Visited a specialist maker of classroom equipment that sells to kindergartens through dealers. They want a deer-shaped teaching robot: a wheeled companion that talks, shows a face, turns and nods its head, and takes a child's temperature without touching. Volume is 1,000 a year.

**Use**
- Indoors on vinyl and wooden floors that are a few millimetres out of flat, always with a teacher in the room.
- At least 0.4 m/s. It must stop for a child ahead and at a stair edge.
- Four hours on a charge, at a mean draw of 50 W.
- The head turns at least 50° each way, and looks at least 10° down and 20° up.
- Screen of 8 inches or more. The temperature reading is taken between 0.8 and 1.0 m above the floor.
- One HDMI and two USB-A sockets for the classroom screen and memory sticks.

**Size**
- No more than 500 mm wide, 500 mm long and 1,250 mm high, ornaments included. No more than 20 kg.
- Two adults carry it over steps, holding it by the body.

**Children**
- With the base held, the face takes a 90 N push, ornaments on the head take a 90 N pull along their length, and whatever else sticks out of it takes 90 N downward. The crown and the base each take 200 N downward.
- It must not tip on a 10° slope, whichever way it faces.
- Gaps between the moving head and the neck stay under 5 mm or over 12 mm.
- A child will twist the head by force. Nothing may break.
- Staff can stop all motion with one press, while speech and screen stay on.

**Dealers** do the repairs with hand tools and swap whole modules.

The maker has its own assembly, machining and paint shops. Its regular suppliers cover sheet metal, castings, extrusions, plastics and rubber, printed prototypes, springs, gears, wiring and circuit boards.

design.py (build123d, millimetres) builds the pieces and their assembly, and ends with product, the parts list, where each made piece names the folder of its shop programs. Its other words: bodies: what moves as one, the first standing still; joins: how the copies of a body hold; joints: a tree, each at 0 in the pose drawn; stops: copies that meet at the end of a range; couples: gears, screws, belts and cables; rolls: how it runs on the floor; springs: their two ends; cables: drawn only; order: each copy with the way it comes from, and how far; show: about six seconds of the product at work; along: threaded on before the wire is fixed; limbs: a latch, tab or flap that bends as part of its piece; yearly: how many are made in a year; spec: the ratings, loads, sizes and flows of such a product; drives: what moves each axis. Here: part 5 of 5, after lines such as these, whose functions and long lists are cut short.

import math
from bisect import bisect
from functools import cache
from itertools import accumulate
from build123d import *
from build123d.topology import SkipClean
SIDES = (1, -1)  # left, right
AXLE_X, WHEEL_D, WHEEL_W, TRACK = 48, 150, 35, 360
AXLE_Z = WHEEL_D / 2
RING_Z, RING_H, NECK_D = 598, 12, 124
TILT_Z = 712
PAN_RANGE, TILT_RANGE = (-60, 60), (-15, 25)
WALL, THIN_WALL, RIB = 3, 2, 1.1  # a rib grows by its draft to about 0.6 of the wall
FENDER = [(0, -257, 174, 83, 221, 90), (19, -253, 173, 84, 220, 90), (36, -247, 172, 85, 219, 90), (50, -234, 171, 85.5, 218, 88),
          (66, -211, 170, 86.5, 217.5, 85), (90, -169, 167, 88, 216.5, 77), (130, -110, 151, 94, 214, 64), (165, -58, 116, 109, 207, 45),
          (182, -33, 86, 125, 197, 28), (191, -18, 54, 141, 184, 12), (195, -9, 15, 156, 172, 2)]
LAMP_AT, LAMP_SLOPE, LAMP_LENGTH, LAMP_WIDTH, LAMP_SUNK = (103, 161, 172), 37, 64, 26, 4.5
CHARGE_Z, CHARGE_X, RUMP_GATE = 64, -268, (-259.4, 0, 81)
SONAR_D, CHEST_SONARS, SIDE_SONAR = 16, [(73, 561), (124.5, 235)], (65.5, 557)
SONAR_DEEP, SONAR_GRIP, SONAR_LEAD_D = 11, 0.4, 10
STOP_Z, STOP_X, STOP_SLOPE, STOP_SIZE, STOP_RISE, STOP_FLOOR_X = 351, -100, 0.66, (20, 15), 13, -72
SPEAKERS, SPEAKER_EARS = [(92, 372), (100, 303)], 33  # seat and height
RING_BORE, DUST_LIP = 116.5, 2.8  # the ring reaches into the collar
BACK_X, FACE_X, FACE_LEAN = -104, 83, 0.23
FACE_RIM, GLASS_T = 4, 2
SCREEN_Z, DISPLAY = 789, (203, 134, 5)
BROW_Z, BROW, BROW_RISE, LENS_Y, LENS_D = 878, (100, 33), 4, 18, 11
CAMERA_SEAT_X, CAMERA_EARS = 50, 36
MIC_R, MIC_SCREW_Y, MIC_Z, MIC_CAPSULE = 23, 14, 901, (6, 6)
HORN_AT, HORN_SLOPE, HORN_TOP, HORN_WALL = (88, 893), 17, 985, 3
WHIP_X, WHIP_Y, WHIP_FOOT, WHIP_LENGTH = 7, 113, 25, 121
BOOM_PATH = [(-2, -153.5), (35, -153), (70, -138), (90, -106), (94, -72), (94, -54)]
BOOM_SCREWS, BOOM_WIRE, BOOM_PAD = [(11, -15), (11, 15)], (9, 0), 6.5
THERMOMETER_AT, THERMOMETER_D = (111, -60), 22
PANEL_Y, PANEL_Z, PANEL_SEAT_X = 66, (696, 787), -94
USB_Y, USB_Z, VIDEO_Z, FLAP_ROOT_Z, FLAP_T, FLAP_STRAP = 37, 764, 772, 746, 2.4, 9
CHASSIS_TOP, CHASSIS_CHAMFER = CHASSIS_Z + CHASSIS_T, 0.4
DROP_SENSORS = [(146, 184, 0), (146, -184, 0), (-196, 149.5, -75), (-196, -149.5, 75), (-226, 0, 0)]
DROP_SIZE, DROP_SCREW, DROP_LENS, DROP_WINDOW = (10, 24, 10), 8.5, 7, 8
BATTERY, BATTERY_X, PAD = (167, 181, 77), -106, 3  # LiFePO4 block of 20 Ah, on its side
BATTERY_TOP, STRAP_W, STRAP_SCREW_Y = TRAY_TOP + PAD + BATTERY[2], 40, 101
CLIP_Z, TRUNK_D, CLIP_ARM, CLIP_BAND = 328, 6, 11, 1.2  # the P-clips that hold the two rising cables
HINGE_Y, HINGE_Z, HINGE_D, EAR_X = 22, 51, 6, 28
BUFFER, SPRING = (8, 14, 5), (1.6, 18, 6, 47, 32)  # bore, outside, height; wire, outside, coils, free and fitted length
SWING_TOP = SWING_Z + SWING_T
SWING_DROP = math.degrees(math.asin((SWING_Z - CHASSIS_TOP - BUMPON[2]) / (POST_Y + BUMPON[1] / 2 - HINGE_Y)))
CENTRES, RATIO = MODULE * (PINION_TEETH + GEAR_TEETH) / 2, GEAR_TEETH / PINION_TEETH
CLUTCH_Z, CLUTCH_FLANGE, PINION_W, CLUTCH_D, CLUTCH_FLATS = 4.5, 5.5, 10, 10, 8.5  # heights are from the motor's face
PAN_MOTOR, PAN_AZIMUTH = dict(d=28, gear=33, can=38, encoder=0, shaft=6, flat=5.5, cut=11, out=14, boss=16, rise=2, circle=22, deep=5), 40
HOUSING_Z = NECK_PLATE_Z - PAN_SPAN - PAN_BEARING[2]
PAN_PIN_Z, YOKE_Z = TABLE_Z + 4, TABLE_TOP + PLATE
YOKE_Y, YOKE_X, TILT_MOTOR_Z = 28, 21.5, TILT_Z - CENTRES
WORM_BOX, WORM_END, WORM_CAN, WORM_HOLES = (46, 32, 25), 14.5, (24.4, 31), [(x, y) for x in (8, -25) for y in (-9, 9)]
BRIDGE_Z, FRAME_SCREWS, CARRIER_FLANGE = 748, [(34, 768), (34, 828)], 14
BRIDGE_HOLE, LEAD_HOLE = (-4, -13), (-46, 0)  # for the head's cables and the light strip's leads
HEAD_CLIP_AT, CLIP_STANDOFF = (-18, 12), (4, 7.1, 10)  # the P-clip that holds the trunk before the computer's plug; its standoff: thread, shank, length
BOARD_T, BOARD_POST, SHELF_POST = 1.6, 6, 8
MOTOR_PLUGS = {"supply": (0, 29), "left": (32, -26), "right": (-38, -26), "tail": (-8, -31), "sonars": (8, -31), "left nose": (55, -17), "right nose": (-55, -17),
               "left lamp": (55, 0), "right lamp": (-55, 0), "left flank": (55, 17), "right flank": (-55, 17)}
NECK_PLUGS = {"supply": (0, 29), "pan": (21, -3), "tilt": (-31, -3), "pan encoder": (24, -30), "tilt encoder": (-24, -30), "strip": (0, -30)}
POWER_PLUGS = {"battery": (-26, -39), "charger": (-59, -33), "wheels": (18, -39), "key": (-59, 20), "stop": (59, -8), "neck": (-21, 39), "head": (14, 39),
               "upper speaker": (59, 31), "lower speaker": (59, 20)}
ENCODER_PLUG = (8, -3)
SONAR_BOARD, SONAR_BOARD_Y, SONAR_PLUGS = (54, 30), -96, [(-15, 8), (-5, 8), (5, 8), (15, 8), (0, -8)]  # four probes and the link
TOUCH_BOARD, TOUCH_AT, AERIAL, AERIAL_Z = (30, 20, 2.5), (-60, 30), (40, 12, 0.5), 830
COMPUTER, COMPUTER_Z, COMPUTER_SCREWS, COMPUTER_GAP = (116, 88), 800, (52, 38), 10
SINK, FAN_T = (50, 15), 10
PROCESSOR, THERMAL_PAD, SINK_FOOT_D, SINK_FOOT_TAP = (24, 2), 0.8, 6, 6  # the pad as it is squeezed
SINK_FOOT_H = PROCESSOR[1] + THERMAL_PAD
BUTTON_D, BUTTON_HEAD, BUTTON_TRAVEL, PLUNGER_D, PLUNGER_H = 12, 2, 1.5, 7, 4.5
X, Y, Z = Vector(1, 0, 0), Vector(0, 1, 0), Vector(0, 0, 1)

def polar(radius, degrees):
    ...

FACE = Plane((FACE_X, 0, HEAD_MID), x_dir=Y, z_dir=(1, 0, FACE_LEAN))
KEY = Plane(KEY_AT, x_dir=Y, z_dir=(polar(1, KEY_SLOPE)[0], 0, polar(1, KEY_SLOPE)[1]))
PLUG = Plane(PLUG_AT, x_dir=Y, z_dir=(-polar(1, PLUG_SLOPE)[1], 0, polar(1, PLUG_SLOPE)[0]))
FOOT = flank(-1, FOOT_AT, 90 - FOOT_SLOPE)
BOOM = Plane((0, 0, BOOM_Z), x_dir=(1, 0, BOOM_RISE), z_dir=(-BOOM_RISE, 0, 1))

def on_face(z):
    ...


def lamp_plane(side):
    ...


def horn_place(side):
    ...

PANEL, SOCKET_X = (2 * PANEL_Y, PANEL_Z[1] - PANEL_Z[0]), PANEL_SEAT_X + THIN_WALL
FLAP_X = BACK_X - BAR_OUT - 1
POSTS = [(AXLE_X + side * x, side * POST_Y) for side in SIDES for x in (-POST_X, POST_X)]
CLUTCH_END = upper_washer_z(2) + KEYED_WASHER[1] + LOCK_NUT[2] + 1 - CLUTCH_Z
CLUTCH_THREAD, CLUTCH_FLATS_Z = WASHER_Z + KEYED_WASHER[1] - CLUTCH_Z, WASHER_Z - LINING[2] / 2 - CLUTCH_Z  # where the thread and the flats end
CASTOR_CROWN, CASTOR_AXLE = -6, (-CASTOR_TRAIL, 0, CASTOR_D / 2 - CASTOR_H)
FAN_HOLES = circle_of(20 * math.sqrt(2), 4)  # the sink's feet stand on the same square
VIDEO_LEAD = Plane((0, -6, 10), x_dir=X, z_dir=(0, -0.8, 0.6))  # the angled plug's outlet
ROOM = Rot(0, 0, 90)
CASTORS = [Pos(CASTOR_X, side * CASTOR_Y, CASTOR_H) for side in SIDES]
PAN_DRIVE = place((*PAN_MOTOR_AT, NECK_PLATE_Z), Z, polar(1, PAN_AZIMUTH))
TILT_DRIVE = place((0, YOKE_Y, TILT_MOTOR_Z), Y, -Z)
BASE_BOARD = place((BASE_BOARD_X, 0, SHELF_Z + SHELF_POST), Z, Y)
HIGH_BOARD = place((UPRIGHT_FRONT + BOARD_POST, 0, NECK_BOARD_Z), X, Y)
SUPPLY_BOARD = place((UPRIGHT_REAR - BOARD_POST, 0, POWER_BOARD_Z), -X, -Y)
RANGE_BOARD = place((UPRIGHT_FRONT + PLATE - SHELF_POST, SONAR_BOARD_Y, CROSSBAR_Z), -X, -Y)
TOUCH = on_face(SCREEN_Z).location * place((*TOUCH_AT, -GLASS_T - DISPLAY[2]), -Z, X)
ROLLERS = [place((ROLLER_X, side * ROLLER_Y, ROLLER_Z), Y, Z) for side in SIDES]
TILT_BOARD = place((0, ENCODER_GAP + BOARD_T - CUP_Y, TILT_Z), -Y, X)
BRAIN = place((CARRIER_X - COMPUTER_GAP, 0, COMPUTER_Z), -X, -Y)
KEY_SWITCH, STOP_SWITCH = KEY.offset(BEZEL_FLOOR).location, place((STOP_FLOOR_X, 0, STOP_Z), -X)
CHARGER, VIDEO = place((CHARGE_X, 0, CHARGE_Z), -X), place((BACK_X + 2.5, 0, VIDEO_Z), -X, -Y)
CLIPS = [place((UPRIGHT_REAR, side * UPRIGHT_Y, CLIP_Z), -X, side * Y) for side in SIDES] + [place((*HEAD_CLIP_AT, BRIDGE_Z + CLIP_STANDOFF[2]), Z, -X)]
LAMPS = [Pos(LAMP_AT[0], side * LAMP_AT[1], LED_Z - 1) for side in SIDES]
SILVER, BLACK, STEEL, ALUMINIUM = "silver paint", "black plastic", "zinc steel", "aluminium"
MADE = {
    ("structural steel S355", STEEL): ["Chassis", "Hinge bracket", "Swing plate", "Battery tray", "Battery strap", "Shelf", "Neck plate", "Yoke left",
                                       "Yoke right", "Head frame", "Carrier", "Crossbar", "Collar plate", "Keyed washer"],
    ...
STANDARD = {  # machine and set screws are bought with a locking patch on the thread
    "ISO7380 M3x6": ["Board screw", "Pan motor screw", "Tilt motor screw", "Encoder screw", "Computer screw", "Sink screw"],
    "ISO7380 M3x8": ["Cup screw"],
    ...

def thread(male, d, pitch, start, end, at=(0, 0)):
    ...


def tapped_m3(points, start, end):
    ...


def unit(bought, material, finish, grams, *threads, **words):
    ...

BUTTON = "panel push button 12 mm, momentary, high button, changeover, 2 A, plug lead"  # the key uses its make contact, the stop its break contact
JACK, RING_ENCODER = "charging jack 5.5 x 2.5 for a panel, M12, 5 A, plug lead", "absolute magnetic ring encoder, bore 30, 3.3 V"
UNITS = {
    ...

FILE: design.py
    "Sonar board": unit("four-channel ultrasonic ranging module for sealed probes, 3.3 V 0.1 W, UART", "FR4", "green plastic", 10),
    "Fender lamp": unit("pre-wired LED 5 mm, white, 20 mA, plug lead", "epoxy", "clear", 0.4),
    "Speaker": unit("boxed speaker 4 ohm 5 W, 56 x 56, plug lead", "ABS", BLACK, 95),
    "Key switch": unit(BUTTON, "stainless steel 304", "stainless steel", 5, thread(True, BUTTON_D, 0.75, 0, -12)),
    "Key plunger": unit(BUTTON, "stainless steel 304", "stainless steel", 1),
    "Key nut": unit(BUTTON, "brass", "nickel", 1.1, thread(False, BUTTON_D, 0.75, 0, 3)),
    "Stop switch": unit(BUTTON, "stainless steel 304", "stainless steel", 5, thread(True, BUTTON_D, 0.75, 0, -12)),
    "Stop plunger": unit(BUTTON, "stainless steel 304", "stainless steel", 1),
    "Stop nut": unit(BUTTON, "brass", "nickel", 1.1, thread(False, BUTTON_D, 0.75, 0, 3)),
    "Charge socket": unit(JACK, "pa6, glass-filled", BLACK, 2.6, thread(True, 12, 1, 0, -14)),
    "Charge nut": unit(JACK, "brass", "nickel", 1.4, thread(False, 12, 1, 0, 3)),
    "Light strip": unit("flexible LED strip 12 V 2 W, blue", "polyimide in silicone", "white plastic", 5),
    "Pan encoder": unit(RING_ENCODER, "FR4", "green plastic", 7), "Pan magnet": unit(RING_ENCODER, "bonded ferrite", BLACK, 7),
    "Computer": unit("single-board computer, quad core 1.8 GHz, 4 GB, Wi-Fi, RS-485, 12 V 8 W, with a class D amplifier for 2 x 5 W into 4 ohm", "FR4", "green plastic", 110),
    "Heat sink": unit("finned heat sink 50 x 50 x 15 on four tapped feet, with a thermal pad 1 thick", "aluminium", "black anodised aluminium", 62,
                      *tapped_m3(FAN_HOLES, SINK[1], SINK[1] - 8), *tapped_m3(FAN_HOLES, -SINK_FOOT_H, SINK_FOOT_TAP - SINK_FOOT_H)),
    "Fan": unit("axial fan 50 x 50 x 10, 12 V 1.2 W, 18 m3/h", "pbt, glass-filled", BLACK, 24),
    "Display": unit("LCD panel 8.9 inch, 1920 x 1200, 3 W", "glass in a steel frame", "dark grey plastic", 210),
    "Face glass": unit("toughened cover glass 2 mm with touch film, cut to outline", "glass", "#101014 plastic", 203),
    "Touch board": unit("capacitive touch controller with a socket for the film's tail, USB, self-adhesive", "FR4", "green plastic", 3),
    "Aerial": unit("self-adhesive flexible Wi-Fi aerial 2.4 and 5 GHz, 40 x 12, 50 ohm lead with U.FL plug", "polyimide", BLACK, 0.5),
    "Camera": unit("two-lens camera module, colour and infrared, USB", "FR4", BLACK, 12),
    "Microphones": unit("four-microphone array, USB", "FR4", "green plastic", 12),
    "Microphone boot": unit("silicone boot for a 6 mm microphone capsule, 8.4 x 11.3, duct 2.5, 40 Shore A", "silicone", "black rubber", 0.5),
    "Thermometer": unit("infrared thermometer module, 3.3 V", "steel", "dark grey plastic", 3),
    "Socket board": unit("panel socket board, HDMI and two USB", "FR4", "dark grey plastic", 22),
    "Video plug": unit("HDMI cable's angled plug", "PVC", BLACK, 15, prop=True),
}
PIECES = {name: {"folder": name.lower().replace(" ", "_"), "material": material, "finish": finish} for (material, finish), names in MADE.items() for name in names}
PIECES |= {name: {"bought": size} for size, names in STANDARD.items() for name in names} | UNITS
PIECES["Clutch hub"]["threads"] = [thread(True, CLUTCH_D, 1, CLUTCH_END, CLUTCH_THREAD)]


def copies(name, count=1, first=1):
    return [f"{name}-{k}" for k in range(first, first + count)]


def named(*names):
    """Copies from names, or from (name, count) and (name, count, first)."""
    return [copy for name in names for copy in (copies(*name) if isinstance(name, tuple) else [name] if name[-1].isdigit() or name[0] == "@" else copies(name))]


def share(k, name, count=1):
    """The copies that belong to the left (0) or right (1) one of two like groups."""
    return name, count, k * count + 1


def joined(how, host, *names):
    return [[copy, *named(host), how] for copy in named(*names)]


def room(point):
    """A point or direction of the robot's frame, as it lies in the room."""
    return [round(value, 4) for value in (ROOM * Pos(Vector(point))).position]


def fit(way, travel, *names):
    return {"put": named(*names), "from": room(way), "travel": travel}


def group(name, first, *steps):
    return {"group": name, "steps": [{"put": named(first)}, *steps]}


def hinge(name, on, at, axis, limits=None, **words):
    return {"name": name, "type": "hinge", "on": on, "moves": words.pop("moves", name), "at": room(at), "axis": room(axis),
            **({"range": [*limits]} if limits else {}), **words}


def slide(name, on, at, axis, travel, **words):
    return {"name": name, "type": "slide", "on": on, "moves": name, "at": room(at), "axis": room(axis), "range": [0, travel], **words}


HANDS = [(0, 1, "left"), (1, -1, "right")]
BODIES = {"base": []}
for k, side, hand in HANDS:
    BODIES[f"{hand} swing"] = named(*[share(k, *each) for each in (("Swing plate",), ("Hinge bush", 2), ("Drive motor",), ("Drive motor screw", 4),
            ("Bearing block",), ("Block dowel",), ("Block diamond pin",), ("Block screw", 4))],
                                    f"Wheel bearing outer-{k + 1}", f"Wheel bearing outer-{k + 3}")
    BODIES[f"{hand} wheel"] = named(*[share(k, name) for name in ("Drive shaft", "Axle", "Axle set screw", "Bearing spacer", "Cross pin", "Wheel hub", "Tread",
            "Wheel washer", "Wheel screw")],
                                    f"Wheel bearing inner-{k + 1}", f"Wheel bearing inner-{k + 3}")
    BODIES[f"{hand} castor"], BODIES[f"{hand} roller"] = named(share(k, "Castor fork")), named(share(k, "Castor wheel"))
    BODIES[f"{hand} nose roller"] = named(share(k, "Nose roller"))
for k, axis in enumerate(("pan", "tilt")):
    BODIES[f"{axis} pinion"] = named(f"{axis.title()} shaft", *[share(k, name)
            for name in ("Clutch hub", "Clutch set screw", "Pinion", "Clutch nut")], ("Disc spring", k + 1, k + 1),
            *[f"{name}-{n}" for name in ("Clutch lining", "Keyed washer") for n in (k + 1, k + 3)])
BODIES["power key"], BODIES["stop button"] = named("Key plunger", "Power key"), named("Stop plunger", "Stop cap")
BODIES["neck"] = named("Spindle", ("Pan bearing inner", 2), "Circlip", "Pan pin", "Pan magnet", "Gear-1", ("Gear insert", 4), ("Gear screw", 4),
                       "Collar plate", "Yoke left", "Yoke right", ("Yoke screw", 4), ("Yoke nut", 4), ("Yoke tie screw", 4), "Tilt motor", ("Tilt motor screw", 4),
                       ("Pivot cup", 2), ("Cup nut", 4), ("Cup screw", 4), ("Tilt bearing outer", 2), ("Encoder standoff", 2), "Encoder board", ("Encoder screw", 2),
                       "Tilt stop", "Tilt stop screw", "Stop rubber",
                       "Collar front", "Collar rear", ("Collar screw", 2))
BODIES["head"] = named("Head frame", "Head grommet", ("Cheek nut", 4), ("Pivot hub", 2), ("Tilt bearing inner", 2), "Tilt magnet", ("Pivot screw", 8), "Gear-2",
                       ("Gear insert", 4, 5), "Clip standoff", "Cable clip-3", "Clip screw-3", "Carrier", ("Carrier nut", 4),
                       ("Frame screw", 4), ("Computer standoff", 4), "Computer", ("Computer screw", 4), "Heat sink", ("Sink screw", 4), "Fan", ("Fan screw", 4), "Face shell",
                       ("Face screw", 4), "Face glass", "Display", "Touch board",
                       "Camera", ("Camera screw", 2), "Camera window", "Boom foot", ("Boom screw", 2), "Boom bottom", "Boom top", "Thermometer ring", "Thermometer",
                       "Crown cap", "Microphones", ("Microphone boot", 4),
                       ("Microphone screw", 2), "Horn left", "Horn right", ("Horn screw", 4), "Rear shell", ("Head screw", 6),
                       "Aerial", "Socket panel", "Socket board", ("Panel screw", 6), "Socket flap", "Flap pin", "Crown plug", "Plug washer", "Plug screw")
BODIES["video plug"] = named("Video plug")

JOINS = [  # glue on a bearing or a shaft is retaining compound
    *joined("press", "Chassis", ("Post stud", 4)), *joined("glue", "Chassis", ("Lower buffer", 4)), *joined("press", "Crossbar", ("Crossbar standoff", 2)),
    *joined("press", "Hinge bracket", ("Bracket nut", 4)), *joined("press", "Battery tray", ("Tray nut", 12), ("Strap nut", 2)),
    *joined("press", "Shelf", ("Shelf nut", 2), ("Shelf standoff", 4)),
    *joined("glue", "Battery tray", "Battery mat"), *joined("glue", "Battery strap", "Battery pad"),
    *joined("press", "Pan housing", ("Pan bearing outer", 2), "Frame dowel-5", "Housing diamond pin"), *joined("press", "Spindle", "Pan pin"),
    *joined("glue", "Spindle", ("Pan bearing inner", 2), "Pan magnet"),
    *joined("press", "Yoke left", ("Cup nut", 2)), *joined("press", "Yoke right", ("Cup nut", 2, 3), ("Encoder standoff", 2), ("Yoke nut", 4)),
    *joined("press", "Tilt stop", "Stop rubber"), *joined("glue", "Pivot hub-2", "Tilt magnet"),
    *joined("press", "Head frame", ("Cheek nut", 4), "Clip standoff"), *joined("press", "Carrier", ("Carrier nut", 4), ("Computer standoff", 4)),
    *joined("press", "Microphones", ("Microphone boot", 4)),
    *joined("press", "Chest shell", ("Sonar", 2)), *joined("glue", "Key plunger", "Power key"), *joined("glue", "Stop plunger", "Stop cap"),
    *joined("glue", "Light ring", "Light strip"),
    *joined("glue", "Face shell", "Face glass", "Camera window"), *joined("glue", "Face glass", "Display"), *joined("glue", "Display", "Touch board"),
    *joined("glue", "Boom bottom", "Boom top", "Boom foot", "Thermometer ring"), *joined("glue", "Thermometer ring", "Thermometer"),
    *[[f"{name}-{n}", f"Spring post-{n}", "press"] for name in ("Upper buffer", "Wheel spring") for n in range(1, len(POSTS) + 1)],
    *joined("glue", "Rear shell", "Aerial"), *joined("press", "Socket panel", "Socket flap"), *joined("press", "Socket flap", "Flap pin"),
]
for k, side, hand in HANDS:
    n = k + 1
    JOINS += [*joined("press", f"Swing plate-{n}", share(k, "Hinge bush", 2)),
              *joined("press", f"Upright-{n}", f"Frame dowel-{n}", f"Frame dowel-{n + 2}"),
              *joined("press", f"Bearing block-{n}", f"Block dowel-{n}", f"Block diamond pin-{n}"),
              *joined("glue", f"Bearing block-{n}", f"Wheel bearing outer-{n}", f"Wheel bearing outer-{n + 2}"), *joined("glue", f"Axle-{n}", f"Drive shaft-{n}"),
              *joined("press", f"Axle-{n}", f"Wheel bearing inner-{n}", f"Wheel bearing inner-{n + 2}", f"Cross pin-{n}", f"Wheel hub-{n}"),
              *joined("overmould", f"Wheel hub-{n}", f"Tread-{n}"),
              *joined("press", f"Gear-{n}", share(k, "Gear insert", 4)),  # set hot
              *joined("press", f"Pivot cup-{n}", f"Tilt bearing outer-{n}"), *joined("glue", f"Pivot hub-{n}", f"Tilt bearing inner-{n}"),
              *joined("glue", f"Base cover {hand}", f"Fender lamp-{n}", f"Lamp lens {hand}")]

JOINTS = [
    hinge("pan", "base", (0, 0, RING_Z), Z, PAN_RANGE, moves="neck"), hinge("tilt", "neck", (0, 0, TILT_Z), -Y, TILT_RANGE, moves="head"),
    hinge("pan pinion", "base", PAN_DRIVE.position, Z), hinge("tilt pinion", "neck", TILT_DRIVE.position, -Y),
    slide("power key", "base", KEY.origin, -KEY.z_dir, BUTTON_TRAVEL), slide("stop button", "base", STOP_SWITCH.position, X, BUTTON_TRAVEL),
    slide("video plug", "head", (BACK_X, 0, VIDEO_Z), -X, 70, loose=True),
]
for k, side, hand in HANDS:
    JOINTS += [hinge(f"{hand} swing", "base", (AXLE_X, side * HINGE_Y, HINGE_Z), -side * X, (0, SWING_DROP), lifted=True),
               hinge(f"{hand} wheel", f"{hand} swing", (AXLE_X, side * TRACK / 2, AXLE_Z), Y),
               hinge(f"{hand} castor", "base", CASTORS[k].position, Z), hinge(f"{hand} roller", f"{hand} castor", CASTORS[k].position + Vector(CASTOR_AXLE), Y),
               hinge(f"{hand} nose roller", "base", ROLLERS[k].position, Y)]
FLAP_FOLD_X = (FLAP_X - FLAP_T + BACK_X) / 2
FLAP = {"name": "socket flap", "of": "Socket flap-1", "box": [[FLAP_X - 15, -PANEL_Y, PANEL_Z[0] - 15], [FLAP_FOLD_X, PANEL_Y, FLAP_ROOT_Z + FLAP_T]],
        "at": room((FLAP_FOLD_X, 0, FLAP_ROOT_Z)), "axis": room(Y), "range": [0, 180]}

def wheel_module(k, side, hand):
    """Built aside, then hung on its pin and springs."""
    n, out = k + 1, side * Y
    bearing = lambda number: (f"Wheel bearing outer-{number}", f"Wheel bearing inner-{number}")
    return [
        group(f"{hand} axle", f"Axle-{n}", fit(out, 55, *bearing(n))),
        group(f"{hand} block", f"Bearing block-{n}", fit(-out, 12, f"Block dowel-{n}", f"Block diamond pin-{n}"), fit(-out, 80, f"@{hand} axle"),
              fit(out, 45, f"Bearing spacer-{n}"), fit(out, 35, *bearing(n + 2)), fit(X, 30, f"Cross pin-{n}")),
        group(f"{hand} tyre", f"Wheel hub-{n}", {"put": [f"Tread-{n}"], "in_place": "poured"}),  # injected round the hub
        group(f"{hand} module", f"Swing plate-{n}", fit(side * X, 10, f"Hinge bush-{2 * k + 1}"), fit(-side * X, 10, f"Hinge bush-{2 * k + 2}"),
              fit(-out, 140, f"Drive motor-{n}", f"Drive shaft-{n}"),
              fit(out, 25, share(k, "Drive motor screw", 4)), fit(out, 25, f"@{hand} block"), fit(-out, 15, share(k, "Block screw", 4)),
              fit(Z, 30, f"Axle set screw-{n}"),
              fit(out, 45, f"@{hand} tyre"), fit(out, 10, f"Wheel washer-{n}"), fit(out, 15, f"Wheel screw-{n}")),
        fit(Z, 10, share(k, "Lower buffer", 2)), fit(Z, 120, f"@{hand} module"), fit(X, 80, f"Hinge pin-{n}"), fit(Z, 16, share(k, "Hinge clip", 2)),
        *[step for m in (2 * k + 1, 2 * k + 2) for step in (
            group(f"post {m}", f"Spring post-{m}", fit(-Z, 50, f"Wheel spring-{m}"), fit(-Z, 20, f"Upper buffer-{m}")), fit(Z, 70, f"@post {m}"))],
        group(f"{hand} nose", f"Roller pin-{n}", fit(out, 35, f"Nose roller-{n}")), fit(-Z, 25, f"@{hand} nose"), fit(Z, 15, share(k, "Roller screw", 2)),
        group(f"{hand} upright", f"Upright-{n}", fit(-Z, 12, f"Frame dowel-{n}"), fit(Z, 12, f"Frame dowel-{n + 2}")),
        group(f"{hand} fender", f"Base cover {hand}", fit(-Z, 160, f"Fender lamp-{n}"), fit(lamp_plane(side).z_dir, 15, f"Lamp lens {hand}")),
    ]


def clutch_stack(n, way):
    """What follows the pinion; the nut is set last, by the torque at which the pinion slips."""
    return [fit(way, 30, name) for name in (f"Clutch lining-{n + 2}", f"Keyed washer-{n}", *copies("Disc spring", n, n), f"Keyed washer-{n + 2}", f"Clutch nut-{n}")]


PAN_WAY = Vector(polar(1, PAN_AZIMUTH))
ORDER = [
    {"put": named("Chassis")}, fit(-Z, 20, ("Post stud", 4)), fit(Z, 15, ("Drop sensor", 5)), fit(-Z, 12, ("Drop sensor screw", 10)),
    group("bracket", "Hinge bracket", fit(Z, 40, ("Bracket nut", 4))), fit(Z, 20, "@bracket"), fit(-Z, 12, ("Bracket screw", 4)),
    *wheel_module(*HANDS[0]), *wheel_module(*HANDS[1]),
    group("tray", "Battery tray", fit(Z, 30, ("Tray nut", 12)), fit(-Z, 25, ("Strap nut", 2)), fit(Z, 20, "Battery mat"),
          *[fit(-Z, 30, f"Castor plate-{n}", f"Castor fork-{n}", f"Castor wheel-{n}") for n in (1, 2)], fit(-Z, 50, ("Castor screw", 8))),
    fit(Z, 160, "@tray"), fit(-Z, 12, ("Tray screw", 4)), fit(Z, 130, "@left upright"), fit(Z, 130, "@right upright"), fit(-Z, 20, ("Upright screw", 2)),
    group("shelf", "Shelf", fit(Z, 10, ("Shelf nut", 2)), fit(-Z, 12, ("Shelf standoff", 4))), fit(X, 150, "@shelf"), fit(X, 95, ("Shelf screw", 2)),
    fit(-Z, 12, ("Shelf foot screw", 2)),
    fit(Z, 30, "Motor board"), fit(Z, 20, ("Board screw", 4)),
    fit(X, 10, ("Board post", 4)), fit(X, 10, "Neck board"), fit(X, 10, ("Board screw", 4, 5)), fit(-X, 10, ("Board post", 4, 5)), fit(-X, 10, "Power board"),
    fit(-X, 10, ("Board screw", 4, 9)), fit(-X, 15, ("Cable clip", 2)), fit(-X, 15, ("Clip screw", 2)),

    group("pan gear", "Gear-1", fit(Z, 8, ("Gear insert", 4))), group("tilt gear", "Gear-2", fit(Y, 8, ("Gear insert", 4, 5))),
    *[group(f"{hand} cup", f"Pivot cup-{k + 1}", fit(side * Y, 10, f"Tilt bearing outer-{k + 1}", f"Tilt bearing inner-{k + 1}")) for k, side, hand in HANDS],
    group("left leg", "Yoke left", fit(-Y, 10, ("Cup nut", 2)), fit(Y, 10, "@left cup"), fit(Y, 12, ("Cup screw", 2))),
    group("right leg", "Yoke right", fit(Y, 10, ("Cup nut", 2, 3)), fit(-X, 10, ("Yoke nut", 2)), fit(X, 10, ("Yoke nut", 2, 3)),
          fit(-Y, 12, ("Encoder standoff", 2)), fit(-Y, 10, "Tilt stop"), fit(Y, 15, "Tilt stop screw"),
          fit(-Y, 15, "Stop rubber"), fit(Y, 15, "Encoder board"), fit(Y, 12, ("Encoder screw", 2)), fit(-Y, 10, "@right cup"), fit(-Y, 12, ("Cup screw", 2, 3))),
    group("turntable", "Spindle", fit(-X, 15, "Pan pin"), fit(-Z, 80, "@pan gear"), fit(Z, 30, ("Gear screw", 4))),
    group("pan unit", "Pan housing", fit(-Z, 10, "Pan bearing outer-1", "Pan bearing inner-1"), fit(Z, 10, "Pan bearing outer-2", "Pan bearing inner-2"),
          fit(Z, 12, "Frame dowel-5", "Housing diamond pin"), fit(Z, 10, "Neck plate"), fit(Z, 8, "Grommet"),
          fit(Z, 15, ("Housing screw", 4)), fit(-Z, 70, "Pan motor", "Pan shaft"), fit(Z, 20, ("Pan motor screw", 4)), fit(Z, 20, "Clutch hub-1"),
          fit(PAN_WAY, 12, "Clutch set screw-1"),
          fit(Z, 35, "Clutch lining-1"), fit(Z, 35, "Pinion-1"), fit(Z, 110, "@turntable"), *clutch_stack(1, Z), fit(-Z, 15, "Circlip"),
          fit(-Z, 25, "Pan magnet"), fit(-Z, 30, "Pan encoder"),
          fit(-Z, 25, ("Pan encoder screw", 2))),
    fit(Z, 90, "@pan unit"), fit(Z, 30, ("Stop post", 2)), fit(Z, 50, ("Neck screw", 2)),
    group("ring", "Light ring", fit(Z, 15, "Light strip")), fit(Z, 60, "@ring"), fit(-Z, 18, ("Ring screw", 3)),
    fit(Z, 15, "Collar plate"), fit(Z, 15, "@left leg"), fit(Z, 120, "@right leg"), fit(Z, 120, ("Yoke screw", 4)),
    fit(X, 12, ("Yoke tie screw", 2)), fit(-X, 12, ("Yoke tie screw", 2, 3)),
    {"put": named("Tilt motor", "Tilt shaft"), "path": [room(-15 * Y), room(90 * Z)]}, fit(Y, 20, ("Tilt motor screw", 4)), fit(Y, 25, "Clutch hub-2"),
    fit(-Z, 12, "Clutch set screw-2"), fit(Y, 35, "Clutch lining-2"), fit(Y, 35, "Pinion-2"), *clutch_stack(2, Y),
    group("frame", "Head frame", fit(-Z, 14, "Clip standoff"), fit(Z, 10, "Head grommet"), fit(Y, 10, ("Cheek nut", 4)), fit(-Y, 12, "@tilt gear")),
    fit(Z, 80, "@frame"),
    group("right pivot", "Pivot hub-2", fit(Y, 6, "Tilt magnet")), fit(Y, 25, "Pivot hub-1"), fit(Y, 15, ("Pivot screw", 4)), fit(-Y, 28, "@right pivot"),
    fit(-Y, 15, ("Pivot screw", 4, 5)),
    fit(X, 100, "Collar front"), fit(-X, 100, "Collar rear"), fit(-X, 60, ("Collar screw", 2)),

    group("carrier", "Carrier", fit(X, 6, ("Carrier nut", 4)), fit(X, 14, ("Computer standoff", 4))), fit(X, 20, "@carrier"), fit(-X, 14, ("Frame screw", 4)),
    group("computer", "Computer", fit(-X, 10, "Heat sink"), fit(X, 10, ("Sink screw", 4)), fit(-X, 10, "Fan"), fit(-X, 20, ("Fan screw", 4))),
    {"put": ["@computer"], "path": [room(-10 * X), room(100 * Z)]}, fit(-X, 14, ("Computer screw", 4)), fit(Z, 15, "Cable clip-3"), fit(Z, 15, "Clip screw-3"),
    group("sensor", "Thermometer ring", fit(-BOOM.x_dir, 10, "Thermometer")),
    group("boom", "Boom bottom", fit(BOOM.z_dir, 25, "@sensor"), fit(BOOM.z_dir, 20, "Boom top"), fit(-FOOT.z_dir, 20, "Boom foot")),
    group("screen", "Face glass", fit(-FACE.z_dir, 10, "Display"), fit(-FACE.z_dir, 10, "Touch board")),
    group("face", "Face shell", fit(X, 20, "@screen"), fit(X, 10, "Camera window"), fit(-X, 20, "Camera"), fit(-X, 15, ("Camera screw", 2)),
          fit(FOOT.z_dir, 40, "@boom"),
          fit(-FOOT.z_dir, 15, ("Boom screw", 2))),
    fit(X, 130, "@face"), fit(-X, 20, ("Face screw", 4)),
    group("array", "Microphones", fit(Z, 10, ("Microphone boot", 4))),
    group("crown", "Crown cap", fit(-Z, 30, "@array"), fit(-Z, 20, ("Microphone screw", 2))), fit(-X, 70, "@crown"), fit(-X, 50, "Horn left"),
    fit(-X, 50, "Horn right"), fit(-X, 60, ("Horn screw", 4)),
    group("panel", "Socket panel", fit(-X, 15, "Socket flap"), fit(-Z, 10, "Flap pin")),
    group("nape", "Rear shell", fit(X, 10, "Aerial"), fit(X, 45, "@panel"), fit(X, 20, "Socket board"), fit(X, 15, ("Panel screw", 6)),
          fit(PLUG.z_dir, 15, "Crown plug"), fit(-PLUG.z_dir, 10, "Plug washer"), fit(-PLUG.z_dir, 12, "Plug screw")),
    fit(-X, 140, "@nape"), fit(-X, 110, ("Head screw", 6)),

    *[{"put": [f"@{hand} fender"], "path": [room(150 * Z), room(250 * side * Y)]} for _, side, hand in HANDS], fit(-Z, 16, ("Cover screw", 8)),
    group("crossbar", "Crossbar", fit(X, 12, ("Crossbar standoff", 2)), fit(-X, 15, "Sonar board"), fit(-X, 10, ("Board screw", 2, 13))),
    fit(X, 30, "@crossbar"), fit(X, 20, ("Crossbar screw", 2)),
    group("chest", "Chest shell", fit(X, 20, ("Sonar", 2)), fit(-X, 30, ("Speaker", 2)), fit(-X, 30, ("Speaker screw", 4)), fit(KEY.z_dir, 15, "Key bezel"),
          fit(KEY.z_dir, 35, "Key switch", "Key plunger"), fit(-KEY.z_dir, 20, "Key nut"), fit(KEY.z_dir, 10, "Power key")),
    fit(X, 200, "@chest"), fit(-X, 20, ("Chest screw", 6)), fit(-X, 60, ("Flipper", 2)), fit(-X, 30, ("Sonar", 2, 3)),
    {"put": named("Battery"), "path": [room(26 * Z), room(-250 * X)]}, group("strap", "Battery strap", fit(-Z, 90, "Battery pad")), fit(Z, 100, "@strap"),
    fit(Z, 90, ("Strap screw", 2)),
    group("tail", "Tail cover", fit(-X, 25, "Charge socket"), fit(X, 25, "Charge nut")), group("rump", "Rump", fit(-X, 50, "@tail"), fit(X, 20, ("Tail screw", 2))),
    group("back", "Back shell", fit(-X, 40, "Stop switch", "Stop plunger"), fit(X, 20, "Stop nut"), fit(-X, 30, "@rump"), fit(X, 15, ("Rump screw", 4)),
          fit(-X, 30, "Stop cap")),
    fit(-X, 280, "@back"), fit(-X, 110, ("Body screw", 6)), fit(-X, 20, "Video plug"),
]


def lead(d, colour, *corners, bend=3.6):
    """A cable along straight runs between corners, bent to so many diameters; a body's name among them says what carries those that follow."""
    points, body = [], "base"
    for corner in corners:
        if isinstance(corner, str):
            body = corner
        else:
            points.append((body, Vector(corner)))
    ways = [(b - a).normalized() for (_, a), (_, b) in zip(points, points[1:])]
    through = [(*points[0], ways[0])]
    for (body, p), before, after in zip(points[1:], ways, ways[1:]):
        run = bend * d * math.tan(math.radians(before.get_angle(after)) / 2)
        through += [(body, p - before * run, before), (body, p + after * run, after)] if run > 2 else [(body, p, (before + after).normalized())]
    return {"d": d, "finish": f"{colour} rubber", "through": [[body, room(p), room(way)] for body, p, way in [*through, (*points[-1], ways[-1])]]}


def twin(d, colour, aside, *corners):
    """Both leads of a circuit, side by side; a list among the corners holds one for each lead."""
    def own(corner, k, side):
        return corner if isinstance(corner, str) else corner[k] if isinstance(corner, list) else Vector(corner) + aside * side * (d / 2 + 0.3)
    return [lead(d, each, *[own(corner, k, side) for corner in corners]) for k, side, each in ((0, 1, colour), (1, -1, "black"))]


def hanging(d, *points):
    """A free cable that sweeps through points: (body, place) each."""
    spots = [Vector(p) for _, p in points]
    ways = [((b - p).normalized() + (p - a).normalized()) for a, p, b in zip([2 * spots[0] - spots[1], *spots], spots, [*spots[1:], 2 * spots[-1] - spots[-2]])]
    return {"d": d, "finish": "black rubber", "through": [[body, room(p), room(way.normalized())] for (body, p), way in zip(points, ways)]}


def plug(board, at, out, aside=0):
    """The foot of a plug on a board, and the corner so far out from it."""
    return [(board * Pos(at[0] + aside, at[1], BOARD_T + z)).position for z in (1, out)]


def pins(board, at, out, *offsets):
    """The same for two leads, each on its own pin."""
    return [[*pair] for pair in zip(*(plug(board, (at[0] + u, at[1] + v), out) for u, v in offsets))]


def base_plug(name, out, aside=0):
    return plug(BASE_BOARD, MOTOR_PLUGS[name], out, aside)


def neck_plug(name, out, aside=0):
    return plug(HIGH_BOARD, NECK_PLUGS[name], out, aside)


def power_plug(name, out, aside=0):
    return plug(SUPPLY_BOARD, POWER_PLUGS[name], out, aside)


def sonar_plug(k, out):
    return [(RANGE_BOARD * Pos(*SONAR_PLUGS[k], BOARD_T + 6 + rise)).position for rise in (0, out)]


def computer_plug(y, z, out):
    return [(BRAIN * Pos(-y, z - COMPUTER_Z, BOARD_T + 7 + rise)).position for rise in (0, out)]


def up_the_neck(x, y):
    return [(x, y, HOUSING_Z - 30), (x, y, HOUSING_Z - 5), "neck", (x, y, YOKE_Z + 8)]


def in_clip(k):
    return [(CLIPS[k] * Pos(-CLIP_ARM, 0, TRUNK_D / 2 + CLIP_BAND)).position + rise * Z for rise in (-22, 22)]


def in_boom(u, v):
    return BOOM.from_local_coords((u, v, 0))


TERMINALS = [(BATTERY_X + BATTERY[0] / 2 - 14, side * 62, BATTERY_TOP + 4) for side in SIDES]
TAG_Z = TILT_MOTOR_Z + WORM_BOX[0] - WORM_END + WORM_CAN[1] + 3
RISER, HEAD_CLIP_Z = (HEAD_CLIP_AT[0] + CLIP_ARM, BRIDGE_HOLE[1]), BRIDGE_Z + CLIP_STANDOFF[2] + CLIP_BAND + TRUNK_D / 2  # the trunk in the head's grommet and clip
# Rails
#   Battery, 12.8 V 20 Ah: a 10 A fuse and the gauge's shunt on the power board.
#   Charging jack, 14.6 V 5 A: a 7 A fuse, a clamp, a switch that opens above 15.8 V, and two diodes to the battery.
#   Logic, 12.8 V: relay K1. The power key or a charger closes it; the supervisor, on a 0.5 A fuse, holds it until the computer has shut down.
#   12 V, 5 A, held from 9 to 36 V: a converter behind K1 and a 4 A fuse. The supervisor switches it, so the key stops or restarts the head on charge too.
#     Head, 3 A fuse: the computer, 8 W, its fan, and its amplifier, 10 W. From the computer 5 V 2 A, for display and USB.
#     Aux, 1.1 A fuse: the controllers of the motor and neck boards, each with 3.3 V 0.5 A for its sensors, and the lamps. It stays on at a stop.
#   Motors, 12.8 V 8 A: relay K2, behind K1, precharged and read back. It holds itself through the stop button's break contact;
#     once dropped, only the power key and the supervisor together close it again. The neck's branch has a 2 A fuse.
#   Run: K2's coil rail. It also lifts the two brake relays, which short the wheel motors at a stop, on charge and when off.
#   Key, stop button and coils, 0.2 A, have a 0.5 A fuse, the light strip one of 0.3 A. All but the battery's and the jack's fuse reset themselves.
# Loads and inputs; each lead has a plug of its own, and an RS-485 bus joins the computer and the three boards
#   Motor board: wheel motors, 2 A each, limited to 3.2 A and measured, with their encoders; five drop sensors; sonar board; fender lamps;
#     an accelerometer that tells a knock or a tilt.
#   Neck board: pan motor, 0.7 A, limited to 0.8 A; tilt motor, 0.3 A, limited to 0.43 A; both measured; their encoders; the light strip.
#   Sonar board: the four probes. Power board: key, stop button, and the speakers, each on its own channel through the head's trunk.
#   Computer: display, touch board, camera, microphones, thermometer, sockets, fan and aerial.
CABLES = [
    lead(3, "red", TERMINALS[0], Vector(TERMINALS[0]) + 14 * Z, (-58, 62, 174), *power_plug("battery", 32, -2)[::-1]),
    lead(3, "black", TERMINALS[1], Vector(TERMINALS[1]) + 14 * Z, (-70, -40, 160), *power_plug("battery", 44, 2)[::-1]),
    *twin(2.4, "red", Y, (CHARGE_X + 18, 0, CHARGE_Z), (-222, 0, CHARGE_Z), (-205, 0, 150), (-130, 0, 150),
          *pins(SUPPLY_BOARD, POWER_PLUGS["charger"], 70, (-2, 0), (2, 0))[::-1]),
    *twin(1.6, "blue", Y, KEY.offset(-16.5).origin, KEY.offset(-28).origin, (52, 12, 400), (-45, 24, 280),
          *pins(SUPPLY_BOARD, POWER_PLUGS["key"], 24, (0, -1.25), (0, 1.25))[::-1]),
    *twin(1.6, "yellow", Y, (STOP_FLOOR_X + 18, 0, STOP_Z), (-40, 0, STOP_Z), (-62, -44, 280),
          *pins(SUPPLY_BOARD, POWER_PLUGS["stop"], 36, (0, 1), (0, -1))[::-1]),
    lead(TRUNK_D, "grey", *power_plug("wheels", 26), (-52, -70, 174), (28, -70, 174), *base_plug("supply", 36)[::-1]),
    lead(TRUNK_D, "grey", *power_plug("neck", 38), (-64, 21, 290), *in_clip(0), (-6, 20, 378), (42, 0, 402), *neck_plug("supply", 32)[::-1]),
    lead(TRUNK_D, "black", *power_plug("head", 38), (-64, -14, 290), *in_clip(1), (-3, -5, 410), *up_the_neck(-3, -5), (0, -9, 688), "head", (*RISER, 736),
         (*RISER, HEAD_CLIP_Z), *computer_plug(37, HEAD_CLIP_Z, 34)[::-1], bend=3.3),
    *[cable for (x, z), name, over, out in zip(SPEAKERS, ("upper", "lower"), (290, 272), (16, 24))
      for cable in twin(1.4, "white", Z, (x - 24, -8, z), (x - 42, -8, z), (20, -60, over), (-26 - out, -60, over),
                        *pins(SUPPLY_BOARD, POWER_PLUGS[f"{name} speaker"], out, (0, 1.25), (0, -1.25))[::-1])],
    lead(3, "red", *neck_plug("pan", 27), (36.4, 30.5, 482), (PAN_DRIVE * Pos(5.5, 0, -75)).position),
    lead(2.5, "grey", *neck_plug("pan encoder", 16), (25.6, 14, 470), (20, 14, 500), (20, 14, HOUSING_Z - 12)),
    lead(3, "red", *neck_plug("tilt", 24), (30, -10, 496), *up_the_neck(4, 5), (4, 5, 636), (-21.5, YOKE_Y - 12.5, 648), (-21.5, YOKE_Y - 12.5, TAG_Z),
         (-8.3, YOKE_Y - 12.5, TAG_Z)),
    lead(2.5, "grey", *neck_plug("tilt encoder", 16), (24, -24, 496), *up_the_neck(5.5, -3), (9, -6, 650), (ENCODER_PLUG[0], -8, TILT_Z + ENCODER_PLUG[1]),
         (TILT_BOARD * Pos(*ENCODER_PLUG, 0)).position),
    *twin(1.4, "blue", Y, *pins(HIGH_BOARD, NECK_PLUGS["strip"], 14, (1, 0), (-1, 0)), (24, 16, 412), (-30, 10, 412), (-32, 0, 480), (LEAD_HOLE[0], 0, 545),
          (LEAD_HOLE[0], 0, RING_Z + 7), (1.6 - RING_BORE / 2, 0, RING_Z + 7)),
    lead(2, "grey", (SONAR_D / 2, 57, SIDE_SONAR[1]), (20, 54, SIDE_SONAR[1]), (20, 52, 500), (20, 54, 400), (12, 40, 262), (12, -76, 262), (-26, -76, 262),
         *sonar_plug(0, 15)[::-1]),
    lead(2, "grey", (SONAR_D / 2, -57, SIDE_SONAR[1]), (20, -54, SIDE_SONAR[1]), (20, -52, 500), (20, -54, 400), (-26, -74, 310), *sonar_plug(1, 15)[::-1]),
    lead(2, "grey", (CHEST_SONARS[0][0] - SONAR_DEEP, 0, CHEST_SONARS[0][1]), (50, 0, CHEST_SONARS[0][1]), (48, -14, 520), (26, -52, 490), (26, -54, 400),
         (-22, -78, 310), *sonar_plug(2, 15)[::-1]),
    lead(2, "grey", (CHEST_SONARS[1][0] - SONAR_DEEP, 0, CHEST_SONARS[1][1]), (96, 0, CHEST_SONARS[1][1]), (20, -94, 252), (-26, -104, 252), *sonar_plug(3, 15)[::-1]),
    *twin(2.2, "red", Y, *sonar_plug(4, 15), (-26, SONAR_BOARD_Y, 188), *pins(BASE_BOARD, MOTOR_PLUGS["sonars"], 50, (1.5, 0), (-1.5, 0))[::-1]),  # a rail and a signal in each
    lead(2, "grey", (DROP_SENSORS[4][0] + DROP_SIZE[0] / 2, -8, 33), (-8, -8, 33), (-8, -8, 162), *base_plug("tail", 24)[::-1]),
    lead(0.3, "orange", "head", *[on_face(SCREEN_Z).from_local_coords((TOUCH_AT[0], v, -GLASS_T - deep))
                                  for v, deep in ((DISPLAY[1] / 2 + 1, 0), (DISPLAY[1] / 2 + 1, DISPLAY[2] + 1.5), (TOUCH_AT[1] + TOUCH_BOARD[1] / 2, DISPLAY[2] + 1.5))]),
    lead(2.5, "black", "head", (TOUCH * Pos(0, 0, TOUCH_BOARD[2])).position, (54, -60, 813), (54, -76, 801), (13, -76, 801), *computer_plug(-52, 801, 14)[::-1]),
    lead(1.2, "black", "head", (BACK_X + WALL + AERIAL[2], 14, AERIAL_Z), (-80, 14, AERIAL_Z), *computer_plug(34, 840, 30)[::-1]),
    lead(2, "black", "head", (65.4, 20, 830), (52, 20, 830), (52, 20, 858), (16, 20, 858), *computer_plug(20, 840, 11)[::-1]),
    lead(2.5, "black", "head", (CAMERA_SEAT_X - BOARD_T, 0, BROW_Z - 4), (12, 0, BROW_Z - 4), *computer_plug(0, 840, 15)[::-1]),
    lead(2.5, "black", "head", (-8, -4, MIC_Z - BOARD_T), (-8, -4, 880), *computer_plug(-12, 840, 30)[::-1]),
    lead(5, "black", "head", (SOCKET_X + BOARD_T, 0, VIDEO_Z), (-60, 0, VIDEO_Z), *computer_plug(52, COMPUTER_Z, 55)[::-1]),
    *twin(1.2, "red", Z, "head", (11, -SINK[0] / 2, 790), *computer_plug(-52, 790, 16)[::-1]),
    lead(2, "grey", "head", in_boom(THERMOMETER_AT[0] - 10, THERMOMETER_AT[1]), in_boom(90, -60), in_boom(83, -104), in_boom(65, -133), in_boom(34, -146),
         FOOT.from_local_coords((*BOOM_WIRE, 15)),
         FOOT.from_local_coords((*BOOM_WIRE, -22)), *computer_plug(-52, 812, 18)[::-1]),
    hanging(6, *[("video plug", (VIDEO * VIDEO_LEAD.offset(out).location).position) for out in (20, 23)], ("video plug", (-138, 0, 700)),
            *[("base", p) for p in ((-160, 105, 545), (-210, 280, 400), (-225, 283, 228), (-250, 322, 70), (-283, 415, 3), (-344, 481, 3))]),
]
for k, side, hand in HANDS:
    CABLES += [
        lead(4, "black", *base_plug(hand, 20), (76, side * 72, 158), (76, side * 72, 112), f"{hand} swing", (AXLE_X, side * 13.8, 112),
             (AXLE_X, side * 13.8, AXLE_Z + 12)),
        lead(2, "grey", *[(*DROP_SENSORS[k][:2], z) for z in (CHASSIS_TOP + DROP_SIZE[2], 75)], (130, side * 136, 95), (76, side * 112, 120), (65, side * 76, 150),
             *base_plug(f"{hand} nose", 13)[::-1]),
        lead(2, "grey", *[(*DROP_SENSORS[k + 2][:2], z) for z in (CHASSIS_TOP + DROP_SIZE[2], 47)], (-160, side * 144, 58), (-100, side * 138, 70),
             (-20, side * 112, 110), (31, side * 76, 150), *base_plug(f"{hand} flank", 13)[::-1]),
        *twin(1.4, "orange", X, LAMPS[k].position - 4 * Z, LAMPS[k].position - 18 * Z, (68, side * 120, 147), (50, side * 76, 151),
              *pins(BASE_BOARD, MOTOR_PLUGS[f"{hand} lamp"], 13, (0, -1), (0, 1))[::-1]),
    ]

product = {
    "name": "Deer-shaped kindergarten teaching robot",
    "yearly": 1000,
    "pieces": PIECES,
    "bodies": BODIES,
    "joins": JOINS,
    "joints": JOINTS,
    "limbs": [FLAP],
    "stops": [{"joint": f"{hand} swing", "at": at, "between": [f"Swing plate-{k + 1}", f"{buffer} buffer-{2 * k + 1}"]} for k, _, hand in HANDS for at,
              buffer in ((0, "Upper"), (SWING_DROP, "Lower"))],
    "couples": [{"follows": f"{axis} pinion", "drive": axis, "ratio": -RATIO, "between": [f"Pinion-{n}", f"Gear-{n}"]} for n, axis in ((1, "pan"), (2, "tilt"))],
    "springs": [{"copy": f"Wheel spring-{k + 1}", "from": [f"{'left' if y > 0 else 'right'} swing", room((x, y, SWING_TOP))],
                 "to": ["base", room((x, y, SWING_TOP + SPRING[4]))]}
                for k, (x, y) in enumerate(POSTS)],
    "rolls": {"along": room(X), "wheels": [[f"{hand} {joint}", f"{tyre}-{k + 1}"] for k, _, hand in HANDS for joint,
                                           tyre in (("wheel", "Tread"), ("roller", "Castor wheel"))]},
    "drives": [
        *[{"joint": f"{hand} wheel", "by": [f"Drive motor-{k + 1}", f"Drive shaft-{k + 1}"], "rated": 3, "peak": 4.5, "speed": 360} for k, _, hand in HANDS],
        {"joint": "pan", "by": ["Pan motor-1", "Pan shaft-1"], "rated": 1, "peak": 1.4, "speed": 100},  # its clutch limits the peak, the tilt's bridge that one's
        {"joint": "tilt", "by": ["Tilt motor-1", "Tilt shaft-1"], "rated": 1.35, "peak": 2, "speed": 48, "brake": True},  # no brake: the worm holds
    ],
    "cables": CABLES,
    "order": ORDER,
    "show": [
        {"light": True, "seconds": 0.3}, {"move": {"roll": 350}, "seconds": 1.3}, {"move": {"pan": 50, "tilt": -8}, "seconds": 0.8},
        {"move": {"pan": -50}, "seconds": 1.2},
        {"move": {"tilt": -15}, "seconds": 0.4}, {"move": {"tilt": 22, "pan": -15}, "seconds": 0.9}, {"move": {"roll": 600, "pan": 0, "tilt": 0}, "seconds": 1.3},
    ],
    "spec": {
        "size": [440, 451, 1106], "grams": 18000, "volts": 12.8, "watts": 50, "run_hours": 4,
        # Stability: it stands on a slope of 10 degrees any way round, and tips at about 30. Standing free, about 30 N at the brow tips it, or 75 N at the
        # flippers; so it is rated for use under a teacher's eye. The loads below are for its strength with the base held, not for its stability.
        "loads": [  # a child pulls at horn, whip or boom, pushes the head, leans on it, or steps on a fender
            {"on": "Horn left-1", "newtons": 90, "way": room(horn_place(1).z_dir)}, {"on": "Horn right-1", "newtons": 90, "way": room(Z), "at": room((WHIP_X, -WHIP_Y, HORN_TOP + WHIP_LENGTH))},
            {"on": "Boom top-1", "newtons": 90, "way": room(-Z), "at": room(in_boom(*BOOM_PATH[3]))},
            {"on": "Face shell-1", "newtons": 90, "way": room(-X), "at": room(on_face(BROW_Z).origin)},
            {"on": "Crown cap-1", "newtons": 200, "way": room(-Z)},
            {"on": "Base cover left-1", "newtons": 200, "way": room(-Z), "at": room((0, LAMP_AT[1], FENDER[-1][0]))},
        ],
    },
}
